Visit note: coastal rescue contractor

The customer runs casualty evacuation for ports and offshore sites, and builds and maintains its own field equipment. It wants a tandem-rotor medical rescue drone: an unmanned helicopter that brings out one adult, lying down in a closed pod that can be taken off. We would build 24 a year. It is a premium product; reliability and easy repair come before price.

What they need:
- Take-off mass 600 kg, of which 300 kg is load. The load counts the pod, its medical equipment, the casualty and the fuel or other energy store.
- A 35 km leg with the casualty aboard.
- Landing on flat decks and hardstandings, in a space 7 m by 4.2 m with the rotors turning.
- Transport in their trailer, 3.4 m long, 1.5 m wide and 1.8 m high inside. The blades may come off.
- Two people load the stretcher with the rotors stopped. The patient must lie no higher than 200 mm above the ground. The stretcher carries 1,200 N when lifted by its ends. A medic must also reach the patient from the side.
- Ventilator, defibrillator monitor, infusion pump, oxygen and heating on board, running for half an hour after the pod leaves the aircraft.
- A 3 g landing at full mass without bending the legs for good.
- Starting and stopping the rotors in a 15 m/s wind.
- If drive power is lost, the flight controls stay live for three minutes.
- -25 to 46 °C, rain and salt fog.
- Their mechanics must reach the machinery without taking the rotors off.

We have our own machining, sheet-metal, welding and assembly shops. Suppliers cover castings, forgings, composites, plastics and rubber moulding, extrusions, gears, heat treatment, coatings, electronics, and aviation engines and instruments.

**Design reasoning**

**Two rotors in seven metres**

The landing space and the trailer fix the rotors. Two rotors side by side in 7 m could each be 3.5 m across, but their masts would stand 3.5 m apart and miss the 3.4 m trailer. I overlap them instead: 3.7 m rotors on masts 2,456 mm apart. That makes 6,156 mm with the rotors turning, on a 3,000 mm body.

The price is that the blades must never lose step. The hubs stand 76 mm apart in height, which flapping can use up, so one shaft line joins both rotors. Each coupling has a pin and a notch and goes together one way only. The bevel gears reduce 3:1, so one shaft turn moves a rotor 120 degrees, exactly one blade spacing.

Each rotor lifts 2,943 N on 10.75 m². The ideal hover power is 62 kW for both. With overlap, blade drag and drive losses I estimate 105 kW, to be measured. Batteries lose here: half an hour at 105 kW is 52 kWh, or about 260 kg at 0.2 kWh/kg, nearly the whole load. I take a turbocharged petrol flat four. Hover needs 186 N m at 5,400 rpm and the engine gives 215 continuously.

**Where the patient lies**

A cabin inside the body would put the patient above the belly, at 562 mm. I hang the pod between the skids. The mattress top is then 120 mm up, and the stretcher slides in from the tail on nylon-lined rails. Four pins hold the pod to hangers on the legs. The rear ones float lengthwise in slots. Webbing slings back the pins up.

The pod is rolled 5052 sheet, 1.2 mm thick, on three aluminium frames. Nose and tail door are vacuum-formed ASA with 1.5 degrees of draft. The stretcher poles are 40 x 25 x 2 box section: 1,200 N x 1.85 m / 8 on two poles is 139 N m each, or 54 MPa.

**Frame, skin and legs**

A load-bearing shell would have to be cut open for cooling air and service. I put the loads in a TIG-welded truss of S355 square tube, mostly 25 x 25 x 1.5, sawn and jigged. The end struts meet the top chords between each gearbox's feet. Half a rotor's lift is 1,472 N; at 31 degrees that puts 2.9 kN on 138 mm², or 21 MPa.

The skin can then be 1 mm 5052, pressed by a rubber pad over one block for the cowl and one for the hull. That suits 24 sets a year better than matched dies. The hull's two halves come off under the rotors, with ten screws each to the truss and ten between them.

The legs are two sprung arches of 32 x 5 tube. A quarter of 600 kg acts 419 mm outboard of the clamp: 616 N m on 2,498 mm³ is 247 MPa per g. S355 would yield at 1.4 g. 42CrMo4, hardened to 40 HRC after welding, yields near 1,050 MPa, so at about 4.3 g.

**From engine to masts**

The engine lies 258.5 mm below the shaft line. A gear pair across that gap would need a 345 mm wheel in an oil-tight case. A 14 mm pitch toothed belt, 85 wide, bridges it dry and halves the speed. Shims over two bearing bridges set its tension, so there is no idler. A freewheel in the large pulley lets both rotors run on together if the engine stops.

Each shaft carries 215 N m at 2,700 rpm, and its disc couplings take 400. The masts turn at 900 rpm with 645 N m, which is 122 MPa of shear in the 30 mm section. Both gearbox housings are the same A356 sand casting, turned to face each other so that the masts counter-rotate. Casting asks for 1.5 degrees of draft, rounded inside corners and stock on the machined faces. Milling from solid would turn most of a large block into chips.

**Blades that must miss the roof**

Each blade with its grip and spindle weighs about 4.4 kg with its centre 0.71 m out, so at 900 rpm it pulls 28 kN. A laminated rubber-and-steel thrust bearing rated at 40 kN takes this while the blade twists. The 7075 grip is weakest beside its outer blade bolt, where 28 kN on 323 mm² is 87 MPa. The flap hinges sit only 38 mm from the mast's axis, which keeps disc tilt from bending it hard.

Moulded carbon blades would be lighter, but need moulds and a laminating process to qualify for 144 blades a year. I bond 0.4 mm skins and a foam core to an extruded 6061 spar, whose solid nose brings the balance forward to the pitch axis. Root fairings and tips are sintered nylon. At 160 mm chord the mean lift coefficient in hover is about 0.53, well short of stall, which comes above 1.

The front blades sweep close over the top cover. With the lower flap stop 3 degrees under rest, a straight blade clears the cover by about 128 mm. I estimate that a start in 17 m/s, with the blade's own weight, bends it 91 mm. A stop at 5 degrees would leave only 65 mm, and the blade would strike.

Three servos tilt and lift each swashplate. I estimate at most 50 N m of pitch moment per blade; on a 66 mm horn that is 760 N. A servo gives 40 N m on a 40 mm crank, or 1,000 N.

**Air, fuel and wiring**

Three fans draw air through the hull's louvres, past the engine and up through the radiator. At 1.65 kg/s, 62 kW of heat warms it by 37 K. The exhaust leaves on the far side above the pod, whose roof carries a heat mat.

The tank is rotationally moulded PA6, which needs only a simple mould. Looms follow the lower chords. Each rotor has its own control board with a separate fuse for each servo. The boards stand in salty cooling air, so they are conformally coated. The pod's roof blocks the belly altimeter, so a second one looks down ahead of the pod.

**Building and servicing it**

The truss comes first, then landing gear, tank, belt stage and engine. Five bolted aluminium struts close the bays that tank and engine came in through. Gearboxes, shafts, cooling, electronics and cowl follow, then the rotor heads and blades, the hull, and last the pod, rolled in from behind. A blade comes off its grip with two bolts. The flap and lag bushes are due every 300 hours, and the thrust bearings are also changed by hours.

**Against the brief**

- Load of 300 kg: missed. I budget 355 kg dry with the pod, of which the equipped pod is about 49, so the load is 294 kg. The metal skin and blades may bring the dry mass to 377 kg and the load to 272. Even then about 200 kg remains for the casualty after 22 kg of fuel. I ask the customer whether that will do, less the mass of the changes below; if not, skin and blades must go to moulded carbon, which wins back 22 kg at most, and the other 6 kg and the mass of those changes must be saved elsewhere.
- 35 km: to be flown. About 30 litres should last 42 minutes at hover power, and the leg takes 30 at 70 km/h.
- Landing space: met, 6,156 x 3,700 mm in 7,000 x 4,200.
- Trailer: met with the blades off, about 3,000 x 1,210 x 1,556 mm in 3,400 x 1,500 x 1,800.
- Patient height: met, 120 mm of the 200 allowed. Stretcher load: met on paper, with a load test to follow. The poles' 54 MPa compares with about 115 at yield beside a weld. Each hand lifts 300 N on an end rung, 93 mm in from the pole: 35 MPa, where welded 6063 yields at about 65. Side access: met with the pod off the aircraft, through an opening 1,215 mm long and up to 212 high inside the door's jamb; under the rotors it is missed until a brake holds them. Loading by two people: missed while nothing holds the rotors still. Once a brake does, it is to be tried with a full stretcher.
- Medical supply: to be tested, above all at -25 °C, where a battery gives less. On paper 256 Wh over 331 W, heater included, is 46 minutes. The oxygen bottle, 1 litre at 200 bar, gives 6 l/min for half an hour.
- 3 g landing: to be tested. On paper the arches hold, at 741 MPa; skids, feet and welds need a drop test.
- Rotor start and stop in 15 m/s: stopping is missed, since without a brake the wind can keep the rotors turning. Starting is to be tested in ground runs, and stopping too once there is a brake.
- Controls after power loss: met on paper with a warm battery, to be tested with a cold one. 307 Wh at the full 3 kW hover load is 6 minutes, twice the three required.
- Climate and salt fog: to be tested.
- Access under the rotors: missed for gearboxes, servos, radiator and fans. With the hull off, engine, belt stage, tank and electronics are open. Changing a gearbox, a servo, the radiator or a fan means taking both rotor heads and the cowl off. So the cowl and the fairings round the masts must be made in screwed parts that draw off sideways under the rotors, clear of masts and servo rods, and lay servos, radiator and fans open. Where they part, and how the joints keep rain out round the rods, has still to be worked out. A gearbox will still cost its own rotor head.
- 24 a year: suited to these processes. Cost: not costed.

Some weak spots remain. The blade's second flap mode lies near 2.9 per turn by my estimate, too close to 3, and must be measured and tuned on a whirl stand. The rotors turn at shoulder height and have no brake, so nobody approaches until they stop. A disc brake on the shaft line must stop them and hold them during loading, with the starter locked out. It must be unable to grip in flight, and its torque and heat have to be worked out. The pod's feet clear the ground by 32 mm, which rules out rough ground. Headroom over the mattress is 286 mm under the frames, and anyone taller than the 1,850 mm stretcher won't lie straight. That stays open: the customer must tell us the tallest casualty to carry, and if that is more, pod and stretcher must be lengthened. No swashplate has a spare servo, so one failure can bring down the aircraft with its casualty. Each servo needs a second, independent drive, with its own control board and supply, that can work the crank alone if the first fails or jams; room for it beside the gearbox must still be found. The model that follows has none of these changes yet, and it isn't released until the new servos, boards, brake and cowl are in. Hover at high altitude isn't worked out.

design.py (build123d, millimetres) builds the pieces and their assembly, and ends with product, the parts list, where each made piece names the folder of its shop programs. Its other words: bodies: what moves as one, the first standing still; joins: how the copies of a body hold; joints: a tree, each at 0 in the pose drawn; stops: copies that meet at the end of a range; loops: pins that close a linkage; couples: gears, screws, belts and cables; cables: drawn only; order: each copy with the way it comes from, and how far; show: about six seconds of the product at work; carries: the load of its use; yearly: how many are made in a year; spec: the ratings, loads, sizes and flows of such a product; drives: what moves each axis; tools: tool points with their payload; tolerances: datums, sizes and fits that matter, by piece. Part 1 of 6:

FILE: design.py
"""Tandem-rotor medical rescue drone: 600 kg at take-off, one casualty in a pod. The nose points to -x."""
import functools
import math

from build123d import *


# ---------------------------------------------------------------- main sizes
MAST_X = 1228  # each mast from the middle
SHAFT_Z = 1000  # the shaft line
HUB_Z = {"front": 1382, "rear": 1458}
SWASH_Z = {"front": 1274, "rear": 1322}
HAND = {"front": -1, "rear": 1}  # -1 turns clockwise, seen from above
AZIMUTH = {"front": 8, "rear": 104}  # of the first blade
ROTOR_R = 1850
ROTOR_RPM = 900

COARSE = {3: 0.5, 4: 0.7, 5: 0.8, 6: 1, 8: 1.25, 10: 1.5, 12: 1.75}  # ISO 261 pitches
CLEAR = {3: 3.4, 4: 4.5, 5: 5.5, 6: 6.6, 8: 9, 10: 11, 12: 13}  # ISO 273 holes
LEAD, TIGHT = 0.5, 0.02  # lead-in chamfer; interference of a bearing ring, on the diameter
HOT_FIT, SHRUNK = 0.0011, 0.05  # of the diameter, to keep a steel ring tight in aluminium up to 110 C; of a steel hub that is shrunk on its shaft

STEEL, QT_STEEL, ALU, STRONG_ALU, SHEET_ALU = "structural steel S355", "alloy steel 42CrMo4", "aluminium 6061-T6", "aluminium 7075-T6", "aluminium 5052-H32"
RED, WHITE, BLACK, GREY, BLADE_WHITE = "#c00c24 paint", "#e4ecf0 paint", "#1c1d20 paint", "#8b8985 paint", "#f0f0ec paint"
ANODISED, DARK_STEEL = "#1b1c1f anodised aluminium", "blackened steel"

X, Y, Z = Vector(1, 0, 0), Vector(0, 1, 0), Vector(0, 0, 1)
UP, DOWN = (Align.CENTER, Align.CENTER, Align.MIN), (Align.CENTER, Align.CENTER, Align.MAX)
CUT, SIDES = Mode.SUBTRACT, (-1, 1)

PIECES, PLACES, BODIES = {}, {}, {"airframe": []}
JOINS, JOINTS, LOOPS, STOPS, COUPLES, DRIVES = [], [], [], [], [], []


# ---------------------------------------------------------------- helpers
def made(name, material, finish, **more):
    """Lists a piece that the shop makes; its folder is named as its function."""
    def listed(maker):
        PIECES[name] = {"folder": maker.__name__.removeprefix("make_"), "material": material, "finish": finish, **more}
        return functools.cache(maker)
    return listed


def bought(name, sold_as, material, finish, grams, **more):
    """Lists a unit that is bought."""
    def listed(maker):
        PIECES[name] = {"bought": sold_as, "material": material, "finish": finish, "grams": grams, **more}
        return functools.cache(maker)
    return listed


def thread(male, d, start, end, pitch=None):
    return {"male": male, "d": d, "pitch": pitch or COARSE[d], "from": list(start), "to": list(end)}


def sin(degrees):
    return math.sin(math.radians(degrees))


def cos(degrees):
    return math.cos(math.radians(degrees))


def tan(degrees):
    return math.tan(math.radians(degrees))


def hot_seat(d):
    """The bore in aluminium for the cup of a taper bearing, which is put in with the housing at 150 C."""
    return round(d * (1 - HOT_FIT), 2)


def polar(radius, degrees, z=0):
    return Vector(radius * cos(degrees), radius * sin(degrees), z)


def aim(at, z, x=None):
    """A place with its z axis along z, and its x axis as near to x as can be."""
    z = Vector(z).normalized()
    x = Vector(x) if x is not None else X if abs(z.X) < 0.9 else Y
    return Plane(Vector(at), x_dir=x - z * x.dot(z), z_dir=z).location


def point(where, x=0, y=0, z=0):
    return (where * Pos(x, y, z)).position


def heading(where, way=Z):
    return point(where, *way) - point(where)


def outline(*points, on=Plane.XY, radius=0):
    """A closed outline of straight lines. A third number rounds that corner; radius rounds all the others."""
    corners = [(p[0], p[1], p[2] if len(p) > 2 else radius) for p in points]
    if sum(a[0] * b[1] - a[1] * b[0] for a, b in zip(corners, corners[1:] + corners[:1])) < 0:
        corners.reverse()
    with BuildSketch(on) as sketch:
        Polygon(*[c[:2] for c in corners], align=None)
        for u, v, r in corners:
            if r:
                fillet(sketch.vertices().sort_by_distance((u, v, 0))[0], r)
    return sketch.sketch


def profile(*points):
    """Half the section of a round piece, as (radius, z)."""
    return outline(*points, on=Plane.XZ)


@functools.cache
def tapped(d, depth, pitch=None):
    """A blind tapped hole under z = 0: the thread, and the core two pitches deeper with the drill's point."""
    pitch = pitch or COARSE[d]
    core, floor = (d - pitch) / 2, -depth - 2 * pitch
    with BuildPart() as hole:
        revolve(profile((0, 0), (d / 2, 0), (d / 2, -depth), (core, -depth), (core, floor), (0, floor - core * tan(20))), Axis.Z)
    return hole.part


KEYS = {8: (7, 4, 3.3), 14: (9, 5.5, 3.8)}  # DIN 6885 by width: height, depth in the shaft, depth in the hub


def key_seat(width, length, shaft_d, z):
    """The floor of a key's seat on the +x side of a shaft along z."""
    with BuildSketch(Plane((shaft_d / 2 - KEYS[width][1], 0, z), x_dir=Z, z_dir=X)) as seat:
        SlotOverall(length, width)
    return seat.sketch


def keyway(width, bore, z=0):
    """The section of a hub's keyway on the +x side."""
    top = bore / 2 + KEYS[width][2]
    return outline((0, -width / 2), (top, -width / 2), (top, width / 2), (0, width / 2), on=Plane.XY.offset(z))


def bent(points, thickness, radius, on):
    """The section of a bent sheet: points run along its outer face, with the metal on their left; radius is the inner one."""
    pts = [Vector(*p) for p in points]
    ways = [(b - a).normalized() for a, b in zip(pts, pts[1:])]
    left = [Z.cross(w) for w in ways]
    mitres = [left[0], *((a + b) / (1 + a.dot(b)) for a, b in zip(left, left[1:])), left[-1]]
    turns = [0, *(1 if a.cross(b).Z > 0 else -1 for a, b in zip(ways, ways[1:])), 0]
    face = [(p.X, p.Y, abs(t) * (radius + thickness * (t > 0))) for p, t in zip(pts, turns)]
    back = [(p.X + m.X * thickness, p.Y + m.Y * thickness, abs(t) * (radius + thickness * (t < 0))) for p, m, t in zip(pts, mitres, turns)]
    return outline(*face, *back[::-1], on=on)


# ---------------------------------------------------------------- placing copies, and the order of assembly
def place(piece, where, body="airframe"):
    PLACES.setdefault(piece, []).append(where)
    name = f"{piece}-{len(PLACES[piece])}"
    BODIES.setdefault(body, []).append(name)
    return name


def bring(steps, names, way, travel):
    """A step of the assembly; a list of moves in place of way is a path from the place outward."""
    if isinstance(way, list):
        steps.append({"put": list(names), "path": [list(move) for move in way]})
    else:
        steps.append({"put": list(names), "from": list(Vector(way).normalized()), "travel": travel})


def join(name, others, how):
    JOINS.extend([name, other, how] for other in ([others] if isinstance(others, str) else others))


def fit(steps, piece, where, way, travel, body="airframe", **joined):
    """Places a copy, brings it in from way, and joins it: weld=copies, glue=copies and so on."""
    name = place(piece, where, body)
    bring(steps, [name], way, travel)
    for how, others in joined.items():
        join(name, others, how)
    return name


def fit_unit(steps, parts, where, way, travel):
    """The fixed and the moving part of a bought unit, as (piece, body)."""
    names = [place(piece, where, body) for piece, body in parts]
    bring(steps, names, way, travel)
    return names


def fit_group(steps, name, own, way, travel=0):
    steps.append({"group": name, "steps": own})
    bring(steps, ["@" + name], way, travel)


def joint(name, kind, on, moves, at, axis, **more):
    JOINTS.append({"name": name, "type": kind, "on": on, "moves": moves, "at": list(at), "axis": list(axis), **more})


# ---------------------------------------------------------------- screws, nuts, keys and bearings
STANDARD = {"Cap": "ISO4762", "Button": "ISO7380", "Countersunk": "ISO10642", "Set": "ISO4026", "Lock": "ISO10511", "Thin": "ISO4035"}
HEADS = {"Cap": {3: (5.5, 3, 2.5), 4: (7, 4, 3), 5: (8.5, 5, 4), 6: (10, 6, 5), 8: (13, 8, 6), 10: (16, 10, 8), 12: (18, 12, 10)},  # across, high, key
         "Button": {4: (7.6, 2.2, 2.5), 5: (9.5, 2.75, 3), 6: (10.5, 3.3, 4), 10: (17.5, 5.5, 6)},
         "Countersunk": {10: (22.4, 0, 6)}, "Set": {5: (5, 0, 2.5)}}
NUTS = {"Lock": {4: (7, 5), 6: (10, 7), 8: (13, 9.2), 10: (16, 11.4)}, "Thin": {6: (10, 3), 20: (30, 10)}}  # across flats, high
WASHERS = {20: (37, 3, 21)}  # ISO 7089: outside, thick, bore


@functools.cache
def make_screw(kind, d, length):
    across, high, key = HEADS[kind][d]
    r, tip = across / 2, [(d / 2, d / 10 - length), (0.4 * d, -length), (0, -length)]
    head = {"Cap": [(0.9 * r, high), (r, 0.9 * high), (r, 0), (d / 2, 0)], "Button": [(0.4 * r, high), (0.75 * r, 0.8 * high, 0.8 * r), (r, 0.15 * high), (r, 0), (d / 2, 0)],
            "Countersunk": [(r, 0), (d / 2, d / 2 - r)], "Set": [(r, 0)]}[kind]
    with BuildPart() as screw:
        revolve(profile((0, high), *head, *tip), Axis.Z)
        with BuildSketch(Plane.XY.offset(high)):
            RegularPolygon(key / 2, 6, major_radius=False)
        extrude(amount=-0.55 * (high or 0.8 * d), mode=CUT)
    return screw.part


@functools.cache
def make_nut(kind, d):
    flats, high = NUTS[kind][d]
    with BuildPart() as nut:
        with BuildSketch():
            RegularPolygon(flats / 2, 6, major_radius=False)
        extrude(amount=high * (0.74 if kind == "Lock" else 1))
        Cylinder(0.46 * flats, high, align=UP)
        Cylinder(d / 2, high, align=UP, mode=CUT)
    return nut.part


def screws(steps, kind, d, length, places, body="airframe", via=()):
    """Locked screws, each driven along its own axis; via is the rest of their way in."""
    piece = f"{kind} screw M{d}x{length}, {'nylon patch' if kind == 'Button' else 'thread lock'}"
    PIECES[piece] = {"bought": f"{STANDARD[kind]} M{d}x{length}", "finish": DARK_STEEL if kind == "Cap" else "zinc steel"}
    by_way = {}
    for where in places:
        by_way.setdefault(tuple(round(v, 6) for v in heading(where)), []).append(place(piece, where, body))
    for way, names in by_way.items():
        bring(steps, names, [Vector(way) * (length + 1), *via] if via else way, length + 1)
    return [name for names in by_way.values() for name in names]


def nut(steps, kind, d, where, body="airframe", travel=25, fine="", via=()):
    piece = f"{kind} nut M{d}"
    PIECES[piece] = {"bought": f"{STANDARD[kind]} M{d}{fine}"}
    return fit(steps, piece, where, [heading(where) * travel, *via] if via else heading(where), travel, body)


@functools.cache
def make_washer(d):
    return boss(*WASHERS[d])


def washer(steps, d, where, body="airframe", travel=22):
    PIECES[f"Washer M{d}"] = {"bought": f"ISO7089 M{d}"}
    return fit(steps, f"Washer M{d}", where, heading(where), travel, body)


@functools.cache
def make_dowel(d, length):
    with BuildPart() as pin:
        Cylinder(d / 2, length, align=UP)
        chamfer(pin.edges().filter_by(GeomType.CIRCLE), 0.5)
    return pin.part


def dowel(steps, d, length, where, host, body="airframe"):
    PIECES[f"Dowel {d}x{length}"] = {"bought": f"ISO2338 {d}x{length}", "finish": "ground steel"}
    return fit(steps, f"Dowel {d}x{length}", where, heading(where), length + 2, body, press=host)


@functools.cache
def make_key(width, length):
    with BuildPart() as key:
        with BuildSketch():
            SlotOverall(length, width)
        extrude(amount=KEYS[width][0])
    return key.part


def fit_key(steps, width, length, shaft, shaft_d, z, body, host):
    piece = f"Key {width}x{length}"
    PIECES[piece] = {"bought": f"parallel key DIN 6885 A {width} x {KEYS[width][0]} x {length}", "material": "steel C45", "finish": "bright steel"}
    return fit(steps, piece, shaft * aim((shaft_d / 2 - KEYS[width][1], 0, z), X, Z), heading(shaft, X), 10, body, press=host)  # a key sits in a P9 seat, drawn at its nominal size


BEARINGS = {"6814": ("ball bearing 6814-2RS", 70, 90, 10, 135),  # sold as, bore, outside, width, grams
            "6203": ("ball bearing 6203-2RS", 17, 40, 12, 65), "6207": ("ball bearing 6207-2RS C4", 35, 72, 17, 290),
            "32006": ("taper roller bearing 32006 X, class P5", 30, 55, 17, 170), "32009": ("taper roller bearing 32009 X, class P5", 45, 75, 20, 340)}


@functools.cache
def make_bearing(size, ring):
    """A ring of a bearing on z = 0. A taper bearing's cup has its back there."""
    kind, bore, outside, width, _ = BEARINGS[size]
    a, b = bore / 2, outside / 2
    at = lambda share: a + (b - a) * share
    if "taper" in kind:
        cup, low = 0.77 * width, 0.1 * width
        race = lambda z: at(0.6) + z * tan(14)
        section = {"outer": [(race(0), 0), (b - 1, 0), (b, 1), (b, cup), (race(cup), cup)],
                   "inner": [(a, low), (race(low) - 0.04, low), (race(cup) - 0.04, cup), (at(0.45), width - 2), (at(0.45), width), (a + 1, width), (a, width - 1)]}
    else:
        race, groove = at(0.32), [(at(0.32), 0.3 * width), (at(0.22), 0.5 * width), (at(0.32), 0.7 * width)]
        section = {"outer": [(race + 0.04, 0.5), (at(0.72), 0.5), (at(0.72), 0), (b - 0.3, 0), (b, 0.3), (b, width - 0.3), (b - 0.3, width), (at(0.72), width), (at(0.72), width - 0.5),
                             (race + 0.04, width - 0.5), *[(r + 0.04, z) for r, z in groove[::-1]]],
                   "inner": [(a, 0.3), (a + 0.3, 0), (race, 0), *groove, (race, width), (a + 0.3, width), (a, width - 0.3)]}
    with BuildPart() as part:
        revolve(profile(*section[ring]), Axis.Z)
    return part.part


def bearing_ring(size, ring):
    kind, bore, outside, width, grams = BEARINGS[size]
    share = 0.3 if "taper" in kind else 0.7  # of the mass, in the outer ring
    PIECES[f"Bearing {size} {ring} ring"] = {"bought": f"{kind}, {bore} x {outside} x {width}", "material": "bearing steel 100Cr6", "finish": "ground steel", "grams": grams * (share if ring == "outer" else 1 - share)}
    return f"Bearing {size} {ring} ring"


def fit_bearing(steps, size, where, way, travel, outer_body, inner_body, seat=None, shaft=None):
    outer, inner = fit_unit(steps, [(bearing_ring(size, "outer"), outer_body), (bearing_ring(size, "inner"), inner_body)], where, way, travel)
    join(outer, seat or [], "press")
    join(inner, shaft or [], "press")
    return outer, inner


def fit_cup(steps, size, where, travel, seat):
    """A taper bearing comes apart: its cup goes alone, back first, into the hot seat, which lies on the anvil."""
    return fit(steps, bearing_ring(size, "outer"), where, heading(where), travel, press=seat)


def fit_cone(steps, size, where, way, travel, body, shaft):
    """The cone, with its rollers and cage, goes onto the shaft by a sleeve on its ring."""
    return fit(steps, bearing_ring(size, "inner"), where, way, travel, body, press=shaft)


# ---------------------------------------------------------------- cowl, hull, pylons and top cover
SKIN, KEEL_GAP, ROOT_GAP = 1, 0.4, 0.2  # between the hull's halves; at the root of the cowl's weld, which is ground flush
CHEVRON_X = -365  # the lowest point of the cowl's lip
BOND = 0.1  # adhesive or sealant on a formed shell
DECK_Z, DECK_KNEE, DECK_FALL, DECK_EDGE = 1132, -450, 1, 14  # the deck falls 1 degree from the knee to the nose
NOSE_X, NOSE_LIP_Z, NOSE_RAKE, TAIL_X = -1501, 911, 24, 1499
LIP = ((CHEVRON_X, 676), (624, 883), (TAIL_X, 968))  # the cowl's lower edge, from its lowest point to the tail
WAIST_Z, BEAM, NOSE_BEAM, TAIL_BEAM = 900, 330, 200, 205  # half widths at the waist
MIDBODY, NOSE_CORNER, TAIL_CORNER = (-560, -200), 130, 60
TUMBLEHOME, FLARE = 4, 3  # the cowl narrows upward, the hull downward
HULL_LAP, BILGE = 25, 45  # the hull's rim stands inside the cowl's lip
HULL_PLAN_Z, HULL_ENDS, HULL_WIDEST, HULL_BEAM, HULL_END_BEAMS = 1060, (-1489, 1492), -450, 350, (203, 197)  # the hull's plan, drawn on up to that height
BELLY_Z, FORE_KNEE, FORE_FLAT, AFT_KNEE, FORE_SLOPE, AFT_SLOPE = 562, (-930, 584), -600, 850, 30, 33.5
BELLY_OPENING = (1570, 352)
NOSE_SLOTS_X, NOSE_SLOTS_Y, NOSE_SLOT = -1130, range(33, 144, 22), (150, 11)  # let air in under the front oil unit, on each side of the keel
ALTIMETER_AT, ALTIMETER_WINDOW = (-1405, 65), (76, 64, 10)  # ahead of the pod; the window for its beam in the far hull: long, wide, corner
ALTIMETER_WINDOW_AT = (ALTIMETER_AT[0] + 8, ALTIMETER_AT[1])  # the keel falls away aft
KEEL_STRIP, KEEL_STRIPS_X, KEEL_SCREWS = (540, 48, 2), (-1200, 1160), [(x, -12) for x in range(-250, 251, 125)]  # join the hull's halves
CLINCH_NUT = (7.9, 2, 5.4, 0.9)  # M4: across and high, of its body and of its shank
STRINGER, STRINGER_WALL, STRINGER_OVER, STRINGER_ACCESS = 20, 2, 25, 9.5  # a tube behind the louvres; how far it runs past its end screws; the hole for a screw's head
STRINGER_SLOTS, STRINGER_Z = (8, 39, 53), (700, 903)  # the louvres through which its screws are reached, and the height of the first and the last
RIM_PADS = {"Rim pad": (11.6, (-1170, -840, -435, -270)), "Thin rim pad": (5.3, (630, 1200))}  # thick as they sit, squeezed by a quarter to a third, and where along the hull's rim
LOUVRE_X, LOUVRE_PITCH, LOUVRE_COUNT, LOUVRE_W, LOUVRE_LEAN = -290, 26.5, 57, 11, 13
LOUVRE_Z, LOUVRE_KNEE, LOUVRE_RISE, LOUVRE_MARGIN = 616, 765, 31.5, 30
SERVICE_AT, SERVICE_OPENING = (-735, 714), (120, 44)
FAN_D, COOLANT_CAP = 255, (86, 95)  # the deck closes round each fan, so that no hot air comes back
MAST_OPENING, ANTENNA_X, ANTENNA_HOLE = 216, {"front": 230, "rear": 185}, (64, 14)  # from the mast; the y and diameter of its lead's hole
FILLER_AT, FILLER_HOLE = (-320, 70), 60  # in the deck
FANS_X, COVER_SLOTS = (242, 512, 782), (254, 10, 14, 18)  # over each fan: long, wide, pitch, count
COWL_SCREWS_X, COWL_SCREWS_Z = (-525, -412, -283), 876
COVER_X, COVER_HALF, COVER_FOOT, COVER_HIGH, COVER_T = (-185, 1015), 146, 30, (22, 45), 1.2
PYLON_WALL, PYLON_HALF, PYLON_EDGE = 2.5, 135, 10
PYLONS = {"front": {"high": 62, "foot": (-168, 318), "top": (-156, 313), "corners": (110, 60)},  # along x, from the mast
          "rear": {"high": 99, "foot": (-156, 250), "top": (-126, 243), "corners": (110, 48)}}
PYLON_HOLE, ROD_HOLE = 64, 30
ROD_R, ROD_ANGLES = 90, (90, 210, 330)  # the servo rods round a mast
CHORD_Y = 160  # the truss's chords
DECK_POSTS_X, FORE_POST_X = (-100, 440, 980), -800
HULL_TABS_X, HULL_TAB_Y = (-520, -410, -300, 150, 560), 200
END_TIE_X, KEEL_POST_Y = 1290, 90
TUBE, CHORD_TOP, CHORD_BOTTOM = 25, 922, 543


def lip_z(x):
    (x0, z0), (x1, z1), (x2, z2) = LIP
    if x < x0:
        return z0 + (NOSE_LIP_Z - z0) * (x - x0) / (NOSE_X - x0)
    first, second = (z1 - z0) / (x1 - x0), (z2 - z1) / (x2 - x1)
    return z0 + first * (x - x0) + (second - first) / (x2 - x0) * (x - x0) * (x - x1)


def deck_z(x):
    return DECK_Z - max(DECK_KNEE - x, 0) * tan(DECK_FALL)


def cowl_half(x, z):
    fore, aft = max(MIDBODY[0] - x, 0) / (MIDBODY[0] - NOSE_X), max(x - MIDBODY[1], 0) / (TAIL_X - MIDBODY[1])
    return BEAM - (BEAM - NOSE_BEAM) * fore ** 2 - (BEAM - TAIL_BEAM) * aft ** 2 - (z - WAIST_Z) * tan(TUMBLEHOME)


def under_lip(rise):
    """All that lies under the cowl's lower edge, seen from the side."""
    with BuildSketch(Plane.XZ) as side:
        with BuildLine():
            Polyline((1600, lip_z(1600) + rise), (1600, 500), (-1700, 500), (-1700, lip_z(-1700) + rise), (CHEVRON_X, lip_z(CHEVRON_X) + rise))
            ThreePointArc(*[(x, lip_z(x) + rise) for x in (CHEVRON_X, LIP[1][0], 1600)])
        make_face()
    return side.sketch


def cowl_plan(z, wall):
    inset = (z - WAIST_Z) * tan(TUMBLEHOME) + wall
    nose, tail = NOSE_X + (z - NOSE_LIP_Z) * tan(NOSE_RAKE) + wall / cos(NOSE_RAKE), TAIL_X - (z - LIP[2][1]) * tan(1.5) - wall
    with BuildSketch(Plane.XY.offset(z)) as plan:
        with BuildLine():
            for side in SIDES:
                fore, aft = [(x, side * (BEAM - inset)) for x in MIDBODY]
                Line(fore, aft)
                TangentArc(fore, (nose, side * (NOSE_BEAM - inset)), tangent=(-1, 0))
                TangentArc(aft, (tail, side * (TAIL_BEAM - inset)), tangent=(1, 0))
            Line((nose, NOSE_BEAM - inset), (nose, inset - NOSE_BEAM))
            Line((tail, TAIL_BEAM - inset), (tail, inset - TAIL_BEAM))
        make_face()
        fillet(plan.vertices().group_by(Axis.X)[0], NOSE_CORNER - wall)
        fillet(plan.vertices().group_by(Axis.X)[-1], TAIL_CORNER - wall)
    return plan.sketch


@functools.cache
def cowl_body(wall):
    """The cowl as a solid; with a wall, the room inside it."""
    with BuildPart() as body:
        loft([cowl_plan(640, wall), cowl_plan(DECK_Z + 20, wall)], ruled=True)
        side = outline((-1700, 600), (1600, 600), (1600, DECK_Z - wall), (DECK_KNEE, DECK_Z - wall, 8000 - wall), (-1700, deck_z(-1700) - wall), on=Plane.XZ)
        extrude(side, 500, both=True, mode=Mode.INTERSECT)
        fillet([e for e in body.edges() if e.bounding_box().min.Z > DECK_Z - 30 and (abs(e.center().Y) > 1 or abs(e.center().X) > 1000)], DECK_EDGE - wall)
    return body.part


def hull_plan(wall):
    fore, aft = HULL_ENDS[0] + wall, HULL_ENDS[1] - wall
    with BuildSketch(Plane.XY.offset(HULL_PLAN_Z)) as plan:
        with BuildLine():
            for x, half, way in zip((fore, aft), HULL_END_BEAMS, SIDES):
                for side in SIDES:
                    TangentArc((HULL_WIDEST, side * (HULL_BEAM - wall)), (x, side * (half - wall)), tangent=(way, 0))
                Line((x, half - wall), (x, wall - half))
        make_face()
        fillet(plan.vertices().group_by(Axis.X)[0], NOSE_CORNER - wall)
        fillet(plan.vertices().group_by(Axis.X)[-1], TAIL_CORNER - wall)
    return plan.sketch


def keel_z(x):
    return FORE_KNEE[1] + (FORE_KNEE[0] - x) * tan(FORE_SLOPE) if x < 0 else BELLY_Z + (x - AFT_KNEE) * tan(AFT_SLOPE)


@functools.cache
def hull_body(wall):
    """The hull as a solid; with a wall, the room inside it."""
    with BuildPart() as body:
        extrude(hull_plan(wall), BELLY_Z - HULL_PLAN_Z - 20, taper=FLARE)
        side = outline((-1550, keel_z(-1550)), (*FORE_KNEE, 90), (FORE_FLAT, BELLY_Z, 1200), (AFT_KNEE, BELLY_Z, 70), (1550, keel_z(1550)), (1550, 1200), (-1550, 1200), on=Plane.XZ)
        extrude(offset(side, -wall, mode=Mode.PRIVATE) if wall else side, 500, both=True, mode=Mode.INTERSECT)
        fillet([e for e in body.edges() if e.bounding_box().max.Z < HULL_PLAN_Z - 1 and (abs(e.center().Y) > 1 or abs(e.center().X) > 1400)], BILGE - wall)
    return body.part


def louvre_x(k, z):
    return LOUVRE_X + k * LOUVRE_PITCH - (z - LOUVRE_Z) * tan(LOUVRE_LEAN)


def louvres():
    """The centres of each slot's two ends, as (x, z)."""
    slots = []
    for k in range(LOUVRE_COUNT):
        x = functools.partial(louvre_x, k)
        low = high = LOUVRE_Z
        for _ in range(8):
            low, high = LOUVRE_Z + max(x(low) - LOUVRE_KNEE, 0) * tan(LOUVRE_RISE), lip_z(x(high)) - LOUVRE_MARGIN
        slots.append(((x(low), low), (x(high), high)))
    return slots


def side_screws(side):
    """Where the screws in that side of the cowl bear, pointing outward."""
    return [aim((x, side * cowl_half(x, COWL_SCREWS_Z), COWL_SCREWS_Z), (0, side * cos(TUMBLEHOME), sin(TUMBLEHOME))) for x in COWL_SCREWS_X]


def deck_screws(side):
    """The first lies ahead of the top cover, the others under its foot."""
    return [Pos(FORE_POST_X, side * CHORD_Y, deck_z(FORE_POST_X)) * Rot(0, -DECK_FALL, 0), *[Pos(x, side * CHORD_Y, DECK_Z) for x in DECK_POSTS_X]]


def keel_post(end):
    """A post under the truss's end tie, square to the keel: its top, the way down, its slope and its length."""
    way, slope = (-1, FORE_SLOPE) if end == "front" else (1, AFT_SLOPE)
    top = Vector(way * END_TIE_X, 0, CHORD_TOP - TUBE)
    return top, Vector(way * sin(slope), 0, -cos(slope)), slope, (top.Z - keel_z(top.X)) * cos(slope) - SKIN


def keel_strip_place(x):
    """On the inside of the keel, pointing inward."""
    return Pos(x, 0, keel_z(x)) * Rot(0, FORE_SLOPE if x < 0 else -AFT_SLOPE, 0) * Pos(0, 0, SKIN)


def keel_screws():
    return [keel_strip_place(x) * aim((*at, -SKIN), -Z) for x in KEEL_STRIPS_X for at in KEEL_SCREWS]


def hull_screws(side):
    belly = [aim((x, side * HULL_TAB_Y, BELLY_Z), -Z) for x in HULL_TABS_X]
    return belly + [aim(top + Y * side * KEEL_POST_Y + down * (length + SKIN), down) for top, down, _, length in map(keel_post, HUB_Z)]


DECK_HOLES = [*[((way * MAST_X, 0), MAST_OPENING) for way in SIDES], *[((x, 0), FAN_D) for x in FANS_X], (FILLER_AT, FILLER_HOLE), (COOLANT_CAP, FILLER_HOLE),
              *[((way * MAST_X + ANTENNA_X[end], ANTENNA_HOLE[0]), ANTENNA_HOLE[1]) for way, end in zip(SIDES, HUB_Z)]]


def cowl(side):
    with BuildPart() as shell:
        add(cowl_body(0))
        add(cowl_body(SKIN), mode=CUT)
        split(bisect_by=Plane(Y * side * ROOT_GAP / 2, z_dir=Y * side))
        extrude(under_lip(0), 500, both=True, mode=CUT)
        with BuildSketch(Plane.XY.offset(DECK_Z - 40)):
            for at, d in DECK_HOLES:
                with Locations(at):
                    Circle(d / 2)
        extrude(amount=60, mode=CUT)
        for places, d in ((side_screws(side), 4), (deck_screws(side), 5)):
            with Locations(*places):
                Cylinder(CLEAR[d] / 2, 10, mode=CUT)
    return shell.part


def hull(side):
    with BuildPart() as shell:
        add(hull_body(0))
        add(hull_body(SKIN), mode=CUT)
        split(bisect_by=Plane(Y * side * KEEL_GAP / 2, z_dir=Y * side))
        extrude(under_lip(HULL_LAP), 500, both=True, mode=Mode.INTERSECT)
        with BuildSketch(Plane.XY.offset(BELLY_Z - 10)):
            RectangleRounded(*BELLY_OPENING, 10)
            with Locations(*[(NOSE_SLOTS_X, side * y) for y in NOSE_SLOTS_Y]):
                RectangleRounded(*NOSE_SLOT, 5)
            if side > 0:
                with Locations(ALTIMETER_WINDOW_AT):
                    RectangleRounded(*ALTIMETER_WINDOW)
        extrude(amount=340, mode=CUT)
        with BuildSketch(Plane.XZ):
            for low, high in louvres():
                SlotCenterPoint(((low[0] + high[0]) / 2, (low[1] + high[1]) / 2), high, LOUVRE_W)
            if side < 0:
                with Locations(SERVICE_AT):
                    RectangleRounded(*SERVICE_OPENING, 5)
        extrude(amount=500, dir=Y * side, mode=CUT)
        for places, d in ((hull_screws(side), 5), (keel_screws(), 4)):
            with Locations(*places):
                Cylinder(CLEAR[d] / 2, 10, mode=CUT)
    return shell.part


@made("Near cowl", SHEET_ALU, RED)
def make_near_cowl():
    return cowl(-1)


@made("Far cowl", SHEET_ALU, RED)
def make_far_cowl():
    return cowl(1)


@made("Near hull", SHEET_ALU, RED)
def make_near_hull():
    return hull(-1)


@made("Far hull", SHEET_ALU, RED)
def make_far_hull():
    return hull(1)


@made("Keel strip", SHEET_ALU, RED)
def make_keel_strip():
    """Bonded into the far half of the hull; the near half is screwed to it."""
    with BuildPart() as strip:
        with BuildSketch():
            RectangleRounded(*KEEL_STRIP[:2], 6)
            with Locations(*KEEL_SCREWS):
                Circle(CLINCH_NUT[2] / 2, mode=CUT)
        extrude(amount=KEEL_STRIP[2])
    return strip.part


@bought("Clinch nut", "CLINCH M4", "steel", "zinc steel", 0.7)
def make_clinch_nut():
    across, high, shank, deep = CLINCH_NUT
    with BuildPart() as nut:
        revolve(profile((2, high), (across / 2, high), (across / 2, 0), (shank / 2, 0), (shank / 2, -deep), (2, -deep)), Axis.Z)
    return nut.part


def on_hull(x, z, side):
    """A place on the hull's side, pointing outward."""
    end = x > HULL_WIDEST
    run, fall = HULL_ENDS[end] - HULL_WIDEST, HULL_BEAM - HULL_END_BEAMS[end]
    radius = (run ** 2 + fall ** 2) / (2 * fall)
    out = Vector(x - HULL_WIDEST, side * math.sqrt((radius - (HULL_PLAN_Z - z) * tan(FLARE)) ** 2 - (x - HULL_WIDEST) ** 2))
    return aim((x, out.Y + side * (HULL_BEAM - radius), z), out.normalized() - Z * tan(FLARE))


def stringer_line(side):
    """The middle of a stringer's axis, with y toward its centre of curvature; its radius; and the angle of each screw from there."""
    (first, _, last), (low, high) = STRINGER_SLOTS, STRINGER_Z

    def behind(k):
        z = low + (high - low) * (k - first) / (last - first)
        return on_hull(louvre_x(k, z), z, side) * Pos(0, 0, -SKIN - 1.5 * BOND - STRINGER / 2)
    a, b, crown = behind(first).position, behind(last).position, behind((first + last) / 2)
    rise = (crown.position - (a + b) / 2).dot(heading(crown))
    middle, radius = aim((a + b) / 2 + heading(crown) * rise, heading(crown).cross(b - a), b - a), round((b - a).length ** 2 / (8 * rise) + rise / 2, -1)
    return middle, radius, [math.degrees(math.asin((middle.inverse() * behind(k)).position.X / radius)) for k in STRINGER_SLOTS]


STRINGER_R, STRINGER_ANGLES = stringer_line(1)[1:]
STRINGER_ARC = round(2 * (STRINGER_ANGLES[-1] + math.degrees(STRINGER_OVER / STRINGER_R)), 1)


def on_stringer(angle):
    """On its axis, pointing outward."""
    return Pos(0, STRINGER_R) * Rot(0, 0, angle) * aim((0, -STRINGER_R, 0), -Y)


def stringer_screws(side):
    """Where they bear on the tube's inner wall."""
    return [stringer_line(side)[0] * on_stringer(angle) * Pos(0, 0, STRINGER_WALL - STRINGER / 2) for angle in STRINGER_ANGLES]


@made("Hull stringer", "aluminium 6063-T6", BLACK)
def make_hull_stringer():
    """Bonded across the louvres' bars and screwed to three stays of the truss, it keeps the slotted side from fluttering."""
    start = on_stringer(-STRINGER_ARC / 2)
    with BuildPart() as tube:
        with BuildSketch(Plane(start.position, x_dir=Z, z_dir=heading(start, X))):
            Rectangle(STRINGER, STRINGER)
            Rectangle(STRINGER - 2 * STRINGER_WALL, STRINGER - 2 * STRINGER_WALL, mode=CUT)
        revolve(axis=Axis((0, STRINGER_R, 0), Z), revolution_arc=STRINGER_ARC)
        with Locations(*map(on_stringer, STRINGER_ANGLES)):
            Cylinder(STRINGER_ACCESS / 2, STRINGER, align=UP, mode=CUT)
            Cylinder(CLEAR[5] / 2, STRINGER, align=DOWN, mode=CUT)
    return tube.part


def pylon_body(end, wall, skirt=0):
    """A pylon as a solid on z = 0, about its mast; with a wall, the room inside it, which reaches skirt further down."""
    size = PYLONS[end]

    def plan(z):
        share = z / size["high"]
        fore, aft = [a + (b - a) * share for a, b in zip(size["foot"], size["top"])]
        half, (r0, r1) = PYLON_HALF - z * tan(5) - wall, [r - wall for r in size["corners"]]
        return outline((fore + wall, -half, r0), (aft - wall, -half, r1), (aft - wall, half, r1), (fore + wall, half, r0), on=Plane.XY.offset(z))
    with BuildPart() as body:
        loft([plan(-skirt), plan(size["high"] - wall)], ruled=True)
        fillet(body.edges().group_by(Axis.Z)[-1], PYLON_EDGE - wall)
    return body.part


def pylon(end):
    with BuildPart() as shell:
        add(pylon_body(end, 0))
        add(pylon_body(end, PYLON_WALL, 1), mode=CUT)
        with BuildSketch(Plane.XY.offset(PYLONS[end]["high"] - 6)):
            Circle(PYLON_HOLE / 2)
            with Locations(*[polar(ROD_R, a + 180 * (end == "rear")) for a in ROD_ANGLES]):
                Circle(ROD_HOLE / 2)
        extrude(amount=10, mode=CUT)
    return shell.part


@made("Front pylon", "ASA", RED)
def make_front_pylon():
    return pylon("front")


@made("Rear pylon", "ASA", RED)
def make_rear_pylon():
    return pylon("rear")


@made("Mast gaiter", "rubber EPDM", "black rubber")
def make_mast_gaiter():
    with BuildPart() as gaiter:
        with BuildSketch():
            Circle(72)
            Circle(29.5, mode=CUT)
        extrude(amount=3)
    return gaiter.part


@made("Top cover", SHEET_ALU, "#9c0a1c paint")
def make_top_cover():
    """A hood that rises toward the tail. The fans draw air in by the louvres and the belly, past engine and electronics, and blow it out here behind the radiator."""
    length, knee, radius = COVER_X[1] - COVER_X[0], 6, 2
    rise = math.degrees(math.atan2(COVER_HIGH[1] - COVER_HIGH[0], length))
    roof = Plane((COVER_X[0], 0, COVER_HIGH[0]), x_dir=Y, z_dir=(cos(rise), 0, sin(rise)))
    with BuildPart() as cover:
        extrude(bent([(COVER_HALF, -60), (COVER_HALF, 0), (-COVER_HALF, 0), (-COVER_HALF, -60)], COVER_T, radius, roof), length)
        split(bisect_by=Plane.XY.offset(knee))
        foot = bent([(COVER_HALF - COVER_T, knee), (COVER_HALF - COVER_T, 0), (COVER_HALF + COVER_FOOT, 0)], COVER_T, radius, Plane.YZ.offset(COVER_X[0] + 1))
        extrude(foot, length - 21)
        mirror(about=Plane.XZ)
        extrude(outline((COVER_X[1] - 20, -1), (COVER_X[1] - 20, 14), (COVER_X[1] + 4, COVER_HIGH[1] - 1), (COVER_X[1] + 4, -1), on=Plane.XZ), 200, both=True, mode=CUT)
        with Locations(*[(x, side * CHORD_Y) for x in DECK_POSTS_X for side in SIDES]):
            Cylinder(CLEAR[5] / 2, 6, mode=CUT)
        with BuildSketch(Plane(roof.origin, x_dir=roof.z_dir, z_dir=roof.y_dir)):
            with Locations(*[(x - COVER_X[0], 0) for x in FANS_X]), GridLocations(0, COVER_SLOTS[2], 1, COVER_SLOTS[3]):
                SlotOverall(*COVER_SLOTS[:2])
        extrude(amount=3, both=True, mode=CUT)
    return cover.part


def rim_pad(name):
    with BuildPart() as pad:
        revolve(profile((0, 0), (10, 0), (3, RIM_PADS[name][0], 3), (0, RIM_PADS[name][0])), Axis.Z)
    return pad.part


@bought("Rim pad", "self-adhesive closed-cell foam buffer 20 across, 16 thick when free", "foam EPDM", "black rubber", 0.8)
def make_rim_pad():
    return rim_pad("Rim pad")


@bought("Thin rim pad", "self-adhesive closed-cell foam buffer 20 across, 8 thick when free", "foam EPDM", "black rubber", 0.4)
def make_thin_rim_pad():
    return rim_pad("Thin rim pad")


def fit_hull(steps):
    """The two halves are the service hatches: they drop out of the cowl's lip and draw away, with the rotors in place. Ten screws hold each to the truss, and ten more join them."""
    for piece, side in (("Far hull", 1), ("Near hull", -1)):
        own = []
        panel = fit(own, piece, Pos(), Z, 10)
        fit(own, "Hull stringer", stringer_line(side)[0], Y * -side, 30, glue=panel)
        for pad, (_, along) in RIM_PADS.items():
            for where in [on_hull(x, lip_z(x) + HULL_LAP / 2, side) for x in along]:
                fit(own, pad, where, heading(where), 10, glue=panel)
        if side > 0:
            for end, where in zip(HUB_Z, map(keel_strip_place, KEEL_STRIPS_X)):
                unit = []
                strip = fit(unit, "Keel strip", where, Z, 10, glue=panel)
                for at in KEEL_SCREWS:
                    fit(unit, "Clinch nut", where * Pos(*at, KEEL_STRIP[2]), heading(where), 5, press=strip)
                fit_group(own, f"{end} keel strip", unit, heading(where), 10)
        fit_group(steps, piece.lower(), own, [-Z * (HULL_LAP + 2), Y * side * 1200])
        screws(steps, "Button", 5, 8, hull_screws(side))
        screws(steps, "Cap", 5, 10, stringer_screws(side))
    screws(steps, "Button", 4, 8, keel_screws())


def fit_skin(steps):
    """The cowl's halves are butt welded along the middle and dressed flush, so that it goes on as one smooth shell."""
    own = []
    near = fit(own, "Near cowl", Pos(), -Y, 10)
    deck = [near, fit(own, "Far cowl", Pos(), Y, 10, weld=near)]
    fit_group(steps, "cowl", own, Z, 900)
    fit(steps, "Top cover", Pos(0, 0, DECK_Z), Z, 50)
    for side in SIDES:
        fore, *covered = deck_screws(side)
        screws(steps, "Button", 4, 8, side_screws(side))
        screws(steps, "Button", 5, 10, [fore, *[where * Pos(0, 0, COVER_T) for where in covered]])
    for end, where in (("front", Pos(-MAST_X, 0, deck_z(-MAST_X)) * Rot(0, -DECK_FALL, 0)), ("rear", Pos(MAST_X, 0, DECK_Z))):
        fit(steps, "Satellite antenna", where * Pos(ANTENNA_X[end], 0), Z, 30, glue=deck)
        steps.append({"put": [place("Grommet", where * Pos(ANTENNA_X[end], ANTENNA_HOLE[0]))], "in_place": "opened"})  # squeezed into its hole
        fairing = fit(steps, f"{end.title()} pylon", where * Pos(0, 0, BOND), Z, 420, glue=deck)  # on an elastic polyurethane bead 1 thick, drawn thin
        if end == "front":
            fit(steps, "Mast gaiter", where * Pos(1, 0, PYLONS[end]["high"] + BOND), Z, 300, glue=fairing)


@bought("Grommet", "cable grommet for a 14 hole in 1 mm sheet, bore 4", "rubber EPDM", "black rubber", 1.2)
def make_grommet():
    r = ANTENNA_HOLE[1] / 2
    with BuildPart() as grommet:
        revolve(profile((2, 1.5), (r + 2, 1.5), (r + 2, 0), (r, 0), (r, -SKIN), (r + 2, -SKIN), (r + 2, -SKIN - 1.5), (2, -SKIN - 1.5)), Axis.Z)
    return grommet.part


@bought("Satellite antenna", "dual-band GNSS patch antenna, adhesive base, 5 V", "ABS", "black plastic", 110)
def make_satellite_antenna():
    with BuildPart() as antenna:
        revolve(profile((0, 0), (32, 0), (32, 20, 12), (0, 20)), Axis.Z)
    return antenna.part


# ---------------------------------------------------------------- truss: square tubes, TIG welded
TUBE_WALL, TUBE_CORNER, BRACE_TUBE = 1.5, 2, 20
KEEL_X, CAGE_X = 690, -100  # the lower chords' ends; the belt stage and the middle posts
POST_X = KEEL_X - TUBE / 2
POST_LENGTH = CHORD_TOP - CHORD_BOTTOM - 2 * TUBE
TIE_LENGTH = 2 * CHORD_Y - TUBE
STRUT_FOOT_Z, STRUT_ANGLE, DIAGONAL_X, DIAGONAL_ANGLE = 590, 31, -625, 35
INNER_TIE_X, PLAN_BRACE_ANGLE = 1060, 44
TANK_TIES_X, SUMP_TIE_X = (-560, -300), 268
ENGINE_BRACES_X, SUMP_BRACE_X = (0, 645), -68  # where the plan braces over and under the engine leave the near chords
LUG, LUG_T, STRUT_W, STRUT_T, STRUT_HOLE, TANK_STRUT_X = 15, 10, 20, 12, 10.5, -202  # the struts that are bolted in after engine and tank; a lug's hole from the tubes
BOSS_D, BOSS_H, SMALL_BOSS_D, SMALL_BOSS_H, POST_D = 20, 16, 14, 10, 10
FEET_X = (-60, 95)  # a gearbox's feet, from its mast toward the middle
CAGE_GAP, CAGE_T = 110, 20
ENGINE_MOUNTS_X = (105, 520)
RADIATOR_X, SHORT_POST = (80, 944), 118
TRAY_Z, TRAY_BOLTS = 757, 110
PANEL_POSTS_Z = (690, 738)
GEAR_X, ARCH_X, SADDLE_HIGH, CLAMP_BOLTS = -8, 630, 31, 52  # the landing gear's middle, and each arch from there
BELLY_FITTINGS = {"Drain valve": -460, "Fuel filter": -335, "Command antenna": -8, "Pod socket": 112}
BELLY_TAB_Y, BELLY_PLATE = -128, (110, 120, 3)

TUBES = {  # side, length between the cuts on its axis, mitres
    "Top chord": (TUBE, 2 * END_TIE_X + TUBE, 0, 0), "Bottom chord": (TUBE, 2 * KEEL_X, 0, 0), "Post": (TUBE, POST_LENGTH, 0, 0), "Tie": (TUBE, TIE_LENGTH, 0, 0),
    "End strut": (TUBE, (CHORD_TOP - TUBE - STRUT_FOOT_Z) / sin(STRUT_ANGLE), STRUT_ANGLE, STRUT_ANGLE - 90),
    "Diagonal": (BRACE_TUBE, POST_LENGTH / sin(DIAGONAL_ANGLE), DIAGONAL_ANGLE - 90, DIAGONAL_ANGLE - 90),
    "Plan brace": (BRACE_TUBE, TIE_LENGTH / sin(PLAN_BRACE_ANGLE), PLAN_BRACE_ANGLE - 90, PLAN_BRACE_ANGLE - 90)}


def square_tube(side, length, first, last):
    """A tube along x from the origin, its ends mitred about z."""
    with BuildPart() as tube:
        with BuildSketch(Plane.YZ.offset(-50)):
            RectangleRounded(side, side, TUBE_CORNER)
            RectangleRounded(side - 2 * TUBE_WALL, side - 2 * TUBE_WALL, TUBE_CORNER - TUBE_WALL, mode=CUT)
        extrude(amount=length + 100)
        ends = outline((side * tan(first), side), (-side * tan(first), -side), (length - side * tan(last), -side), (length + side * tan(last), side))
        extrude(ends, side, both=True, mode=Mode.INTERSECT)
    return tube.part


@made("Top chord", STEEL, BLACK)
def make_top_chord():
    return square_tube(*TUBES["Top chord"])


@made("Bottom chord", STEEL, BLACK)
def make_bottom_chord():
    return square_tube(*TUBES["Bottom chord"])


@made("Post", STEEL, BLACK)
def make_post():
    return square_tube(*TUBES["Post"])


@made("Tie", STEEL, BLACK)
def make_tie():
    return square_tube(*TUBES["Tie"])


@made("End strut", STEEL, BLACK)
def make_end_strut():
    return square_tube(*TUBES["End strut"])


@made("Diagonal", STEEL, BLACK)
def make_diagonal():
    return square_tube(*TUBES["Diagonal"])


@made("Plan brace", STEEL, BLACK)
def make_plan_brace():
    return square_tube(*TUBES["Plan brace"])


def boss(d, high, screw):
    with BuildPart() as part:
        Cylinder(d / 2, high, align=UP)
        Cylinder(screw / 2, high, align=UP, mode=CUT)
    return part.part


@made("Weld boss", STEEL, BLACK)
def make_weld_boss():
    return boss(BOSS_D, BOSS_H, 10)


@made("Small boss", STEEL, BLACK)
def make_small_boss():
    return boss(SMALL_BOSS_D, SMALL_BOSS_H, 6)


HULL_STAYS = ("Front hull stay", "Middle hull stay", "Rear hull stay")


def hull_stay(screw):
    """A stay from the truss's side to a stringer's screw: the place of its top, its length and its mitre."""
    top, out = point(screw, 0, 0, -STRINGER_WALL), heading(screw)
    square = Y * math.copysign(1, out.Y)
    return aim(top, out, square), (abs(top.Y) - CHORD_Y - TUBE / 2) / out.dot(square), out.get_angle(square)

STUDS = {"Deck post": (DECK_Z - SKIN - CHORD_TOP, 0), "Fore post": ((deck_z(FORE_POST_X) - CHORD_TOP) / cos(DECK_FALL) - SKIN, DECK_FALL), "Short post": (SHORT_POST, 0),  # length, mitre
         "Front keel post": (keel_post("front")[3], FORE_SLOPE), "Rear keel post": (keel_post("rear")[3], AFT_SLOPE),
         **{name: hull_stay(screw)[1:] for name, screw in zip(HULL_STAYS, stringer_screws(1))}}
STUD_THREAD = 11


def stud(length, mitre):
    """A bar under z = 0, tapped M5 at its top; its foot is mitred about y."""
    with BuildPart() as bar:
        Cylinder(POST_D / 2, length + POST_D, align=DOWN)
        split(bisect_by=Plane((0, 0, -length), z_dir=(sin(mitre), 0, cos(mitre))))
        add(tapped(5, STUD_THREAD), mode=CUT)
    return bar.part


@made("Deck post", STEEL, BLACK)
def make_deck_post():
    return stud(*STUDS["Deck post"])


@made("Fore post", STEEL, BLACK)
def make_fore_post():
    return stud(*STUDS["Fore post"])


@made("Short post", STEEL, BLACK)
def make_short_post():
    return stud(*STUDS["Short post"])


@made("Front keel post", STEEL, BLACK)
def make_front_keel_post():
    return stud(*STUDS["Front keel post"])


@made("Rear keel post", STEEL, BLACK)
def make_rear_keel_post():
    return stud(*STUDS["Rear keel post"])


@made("Front hull stay", STEEL, BLACK)
def make_front_hull_stay():
    return stud(*STUDS["Front hull stay"])


@made("Middle hull stay", STEEL, BLACK)
def make_middle_hull_stay():
    return stud(*STUDS["Middle hull stay"])


@made("Rear hull stay", STEEL, BLACK)
def make_rear_hull_stay():
    return stud(*STUDS["Rear hull stay"])


def tab(reach, thickness, screw):
    """A lug with a tapped hole at the origin, and its root reach away along -y."""
    with BuildPart() as part:
        extrude(outline((-15, -reach), (15, -reach), (15, 13, 8), (-15, 13, 8)), thickness)
        Cylinder(screw / 2, thickness, align=UP, mode=CUT)
    return part.part


@made("Hull tab", STEEL, BLACK)
def make_hull_tab():
    return tab(HULL_TAB_Y - CHORD_Y - TUBE / 2, 5, 5)


@made("Belly tab", STEEL, BLACK)
def make_belly_tab():
    return tab(CHORD_Y - TUBE / 2 + BELLY_TAB_Y, 10, 10)


STRUT_RUN = POST_LENGTH - 2 * LUG  # at 45 degrees
STRUT_HEADS_X = (CAGE_X + TUBE / 2 + LUG, POST_X - TUBE / 2 - LUG)
STRUT_FEET_X = (STRUT_HEADS_X[0] + STRUT_RUN, STRUT_HEADS_X[1] - STRUT_RUN)
TANK_STRUT_ENDS = (Vector(TUBE / 2 + LUG - POST_X, TIE_LENGTH / 2 - LUG, CHORD_TOP - TUBE / 2), Vector(TANK_STRUT_X, LUG - TIE_LENGTH / 2, CHORD_TOP - TUBE / 2))


def lug(*holes):
    """A plate under z = 0, tapped at these places along x."""
    with BuildPart() as plate:
        with BuildSketch() as shape:
            Rectangle(2 * (LUG + max(holes)), 2 * LUG)
            chamfer(shape.vertices(), 4)
            with Locations(*[(x, 0) for x in holes]):
                Circle(5, mode=CUT)
        extrude(amount=-LUG_T)
    return plate.part


@made("Strut lug", STEEL, BLACK)
def make_strut_lug():
    return lug(0)


@made("Strut foot", STEEL, BLACK)
def make_strut_foot():
    return lug(*[x - sum(STRUT_FEET_X) / 2 for x in STRUT_FEET_X])


def strut(length):
    with BuildPart() as bar:
        with BuildSketch():
            Rectangle(length, STRUT_W)
            with GridLocations(length, 0, 2, 1):
                Circle(13)
                Circle(STRUT_HOLE / 2, mode=CUT)
        extrude(amount=STRUT_T)
    return bar.part


@made("Engine strut", ALU, ANODISED)
def make_engine_strut():
    return strut(STRUT_RUN * math.sqrt(2))


@made("Tank strut", ALU, ANODISED)
def make_tank_strut():
    return strut((TANK_STRUT_ENDS[1] - TANK_STRUT_ENDS[0]).length)


def fit_struts(steps):
    spans = [("Engine strut", Y * side, Vector(head, side * CHORD_Y, CHORD_TOP - TUBE - LUG), Vector(foot, side * CHORD_Y, CHORD_BOTTOM + TUBE + LUG))
             for side in SIDES for head, foot in zip(STRUT_HEADS_X, STRUT_FEET_X)]
    for piece, out, a, b in [*spans, ("Tank strut", Z, *TANK_STRUT_ENDS)]:
        fit(steps, piece, aim((a + b) / 2, out, b - a), out if out is Z else [out * 16, -Z * 22, out * 250], 20)
        screws(steps, "Cap", 10, 25, [aim(at + out * STRUT_T, out) for at in (a, b)])


BELLY_UNIT_X, BELLY_UNIT_BOLTS, BELLY_AERIAL_X = 56, 60, 98  # along a belly plate; the bolts' spacing is across it
BEAM_HOLE = 32  # under a radar altimeter


@made("Belly plate", STEEL, BLACK)
def make_belly_plate():
    length, width, thickness = BELLY_PLATE
    with BuildPart() as plate:
        extrude(outline((0, -width / 2), (length, -width / 2, 12), (length, width / 2, 12), (0, width / 2)), thickness)
        with Locations((BELLY_UNIT_X, 0)):
            Cylinder(BEAM_HOLE / 2, thickness, align=UP, mode=CUT)
            with GridLocations(0, BELLY_UNIT_BOLTS, 1, 2):
                Cylinder(CLEAR[5] / 2, thickness, align=UP, mode=CUT)
        with Locations((BELLY_AERIAL_X, 0)):
            Cylinder(3, thickness, align=UP, mode=CUT)
    return plate.part


ALTIMETER_PLATE = (30, 80, 4)  # how far it reaches ahead of the altimeter's middle, wide, thick
ALTIMETER_PLACE = Pos(*ALTIMETER_AT, CHORD_TOP - TUBE + TUBE_CORNER)


@made("Altimeter plate", STEEL, BLACK)
def make_altimeter_plate():
    """Stands out from the front end tie, where a radar altimeter sees the ground past the pod. The one on the belly plate sees it only with the pod off."""
    (ahead, width, thickness), root = ALTIMETER_PLATE, -END_TIE_X - TUBE / 2 - ALTIMETER_AT[0]
    with BuildPart() as plate:
        extrude(outline((root, -width / 2), (root, width / 2), (-ahead, width / 2, 12), (-ahead, -width / 2, 12)), thickness)
        Cylinder(BEAM_HOLE / 2, thickness, align=UP, mode=CUT)
        with GridLocations(0, BELLY_UNIT_BOLTS, 1, 2):
            Cylinder(CLEAR[5] / 2, thickness, align=UP, mode=CUT)
    return plate.part


BRACKET_T = 2
BRACKET_X = (COWL_SCREWS_X[0] + COWL_SCREWS_X[-1]) / 2


def bracket_holes(side):
    return [Pos(-BRACKET_X, 0) * where for where in side_screws(side)]


def cowl_bracket(side, holes=True):
    """An outrigger under the top chord, whose flange takes the cowl's side screws."""
    top, low = CHORD_TOP - TUBE, COWL_SCREWS_Z - 12
    inside = lambda z: side * (cowl_half(BRACKET_X, z) - SKIN)
    section = [(inside(low), low), (inside(top), top), (side * CHORD_Y, top)][::side]
    with BuildPart() as bracket:
        extrude(bent(section, BRACKET_T, 2, Plane.YZ), (COWL_SCREWS_X[-1] - COWL_SCREWS_X[0]) / 2 + 12, both=True)
        with BuildSketch(Plane.XY.offset(top)):
            with Locations((0, side * 246)), GridLocations(124, 0, 2, 1):
                RectangleRounded(108, 120, 15)
        extrude(amount=-BRACKET_T, mode=CUT)
        if holes:
            with Locations(*bracket_holes(side)):
                Cylinder(CLEAR[4] / 2, 10, mode=CUT)
    return bracket.part


@made("Near cowl bracket", STEEL, BLACK)
def make_near_cowl_bracket():
    return cowl_bracket(-1)


@made("Far cowl bracket", STEEL, BLACK)
def make_far_cowl_bracket():
    return cowl_bracket(1)


@bought("Weld nut", "hexagon weld nut DIN 929 M4", "steel", BLACK, 1.1, threads=[thread(False, 4, (0, 0, 0), (0, 0, 3.5))])
def make_weld_nut():
    with BuildPart() as nut:
        with BuildSketch():
            RegularPolygon(4.5, 6, major_radius=False)
            Circle(2, mode=CUT)
        extrude(amount=3.5)
    return nut.part


def saddle_place(way, side):
    return aim((GEAR_X + way * ARCH_X, side * CHORD_Y, CHORD_BOTTOM - SADDLE_HIGH), -Y)


def fit_truss(steps):
    top, low, chords, ties, saddles = CHORD_TOP - TUBE / 2, CHORD_BOTTOM + TUBE / 2, {}, {}, {}
    along = lambda at, way, flat: aim(at, Vector(way).cross(flat), way)
    across = lambda x, z, way: along((x, -TIE_LENGTH / 2, z), (way * cos(PLAN_BRACE_ANGLE), sin(PLAN_BRACE_ANGLE), 0), Y)
    for side in SIDES:
        y, out = side * CHORD_Y, Y * side
        keel = fit(steps, "Bottom chord", Pos(-KEEL_X, y, low), Z, 30)
        posts = [fit(steps, "Post", along((x, y, low + TUBE / 2), Z, Y), Z, 30, weld=keel) for x in (-POST_X, CAGE_X, POST_X)]
        chord = fit(steps, "Top chord", Pos(-END_TIE_X - TUBE / 2, y, top), Z, 30, weld=posts)
        for way, post in zip(SIDES, posts[::2]):
            fit(steps, "End strut", along((way * KEEL_X, y, STRUT_FOOT_Z), (way * cos(STRUT_ANGLE), 0, sin(STRUT_ANGLE)), Z), out, 40, weld=[post, chord])
        fit(steps, "Diagonal", along((DIAGONAL_X, y, low + TUBE / 2), (cos(DIAGONAL_ANGLE), 0, sin(DIAGONAL_ANGLE)), Z), out, 40, weld=[keel, chord])
        chords[side] = keel, chord, posts
    keels, tops = [[chords[side][k] for side in SIDES] for k in (0, 1)]
    for x in (-POST_X, *TANK_TIES_X, CAGE_X, SUMP_TIE_X, POST_X):
        ties[x, low] = fit(steps, "Tie", along((x, -TIE_LENGTH / 2, low), Y, X), -Z, 40, weld=keels)
    for way in SIDES:
        for x in (POST_X, INNER_TIE_X, END_TIE_X):
            ties[way * x, top] = fit(steps, "Tie", along((way * x, -TIE_LENGTH / 2, top), Y, X), Z, 40, weld=tops)
        for start in (way * ((POST_X + INNER_TIE_X) / 2 - TIE_LENGTH / 2 / tan(PLAN_BRACE_ANGLE)), ENGINE_BRACES_X[way < 0]):
            fit(steps, "Plan brace", across(start, top, way), Z, 40, weld=tops)
        for side in SIDES:
            fit(steps, "Small boss", aim((way * INNER_TIE_X, side * OIL_UNIT_BOLTS / 2, CHORD_TOP - TUBE), -Z), -Z, 12, weld=ties[way * INNER_TIE_X, top])
        fit(steps, "Belly plate", Pos(way * (KEEL_X - TUBE), 0, CHORD_BOTTOM - BELLY_PLATE[2]) * Rot(0, 0, 90 - 90 * way), -Z, 20, weld=ties[way * POST_X, low])
    fit(steps, "Altimeter plate", ALTIMETER_PLACE, -X, 20, weld=ties[-END_TIE_X, top])
    fit(steps, "Plan brace", across(SUMP_BRACE_X, low, 1), -Z, 40, weld=keels)
    for at, tubes in zip(TANK_STRUT_ENDS, ([tops[1], ties[-POST_X, top]], tops[0])):
        fit(steps, "Strut lug", Pos(at), Z, 40, weld=tubes)
    for side, name in zip(SIDES, ("Near", "Far")):
        (keel, chord, posts), y = chords[side], side * CHORD_Y
        for x, post in zip(STRUT_HEADS_X, posts[1:]):
            fit(steps, "Strut lug", aim((x, y, CHORD_TOP - TUBE - LUG), Y * side), Y * side, 40, weld=[post, chord])
        fit(steps, "Strut foot", aim((sum(STRUT_FEET_X) / 2, y, CHORD_BOTTOM + TUBE + LUG), Y * side), Z, 20, weld=keel)
        for x in [way * (MAST_X - foot) for way in SIDES for foot in FEET_X] + [CAGE_X + way * (CAGE_GAP + CAGE_T) / 2 for way in SIDES]:
            fit(steps, "Weld boss", Pos(x, y, CHORD_TOP), Z, 20, weld=chord)
        for x in ENGINE_MOUNTS_X:
            fit(steps, "Weld boss", Pos(x, y, CHORD_BOTTOM + TUBE), Z, 20, weld=keel)
        for way, post in zip(SIDES, posts[::2]):
            for z in (TRAY_Z - TRAY_BOLTS, TRAY_Z + TRAY_BOLTS):
                fit(steps, "Small boss", aim((way * KEEL_X, y, z), X * way), X * way, 12, weld=post)
            saddles[way, side] = fit(steps, "Tube saddle", saddle_place(way, side), -Z, 20, weld=keel)
        for x in DECK_POSTS_X:
            fit(steps, "Deck post", Pos(x, y, DECK_Z - SKIN), Z, 20, weld=chord)
        fit(steps, "Fore post", deck_screws(side)[0] * Pos(0, 0, -SKIN), Z, 20, weld=chord)
        for x in RADIATOR_X:
            fit(steps, "Short post", Pos(x, y, CHORD_TOP + SHORT_POST), Z, 20, weld=chord)
        for x in HULL_TABS_X:
            fit(steps, "Hull tab", Pos(x, side * HULL_TAB_Y, BELLY_Z + SKIN) * Rot(0, 0, 90 - 90 * side), Y * side, 20, weld=keel)
        for end in HUB_Z:
            head, down, _, length = keel_post(end)
            fit(steps, f"{end.title()} keel post", aim(head + Y * side * KEEL_POST_Y + down * length, down, -Z), down, 20, weld=ties[head.X, top])
        for stay, screw, tube in zip(HULL_STAYS, stringer_screws(side), (*posts[1:], chord)):
            fit(steps, stay, hull_stay(screw)[0], Y * side, 20, weld=tube)
        bracket = fit(steps, f"{name} cowl bracket", Pos(BRACKET_X, 0), Y * side, 40, weld=chord)
        for where in bracket_holes(side):
            fit(steps, "Weld nut", Pos(BRACKET_X, 0) * where * aim((0, 0, -SKIN - BRACKET_T), -Z), -heading(where), 10, weld=bracket)
    for z in PANEL_POSTS_Z:
        fit(steps, "Short post", aim((-POST_X, -CHORD_Y - TUBE / 2 - SHORT_POST, z), -Y), -Y, 20, weld=chords[-1][2][0])
    for x in BELLY_FITTINGS.values():
        fit(steps, "Belly tab", Pos(x, BELLY_TAB_Y, CHORD_BOTTOM + TUBE_CORNER), -Z, 20, weld=chords[-1][0])
    return [ties[x, low] for x in TANK_TIES_X], saddles


# ---------------------------------------------------------------- landing gear
LEG_D, LEG_WALL, LEG_RAKE, CLAMP_HALF, CLAMP_T, SADDLE_THREAD = 32, 5, 11, 21, 20, 19
ARCH_Z = CHORD_BOTTOM - SADDLE_HIGH
ARCH_CORNER, ARCH_BEND, LEG_SPLAY, LEG_LENGTH = 435, 80, 16, 402  # the legs run from the corner of the arch
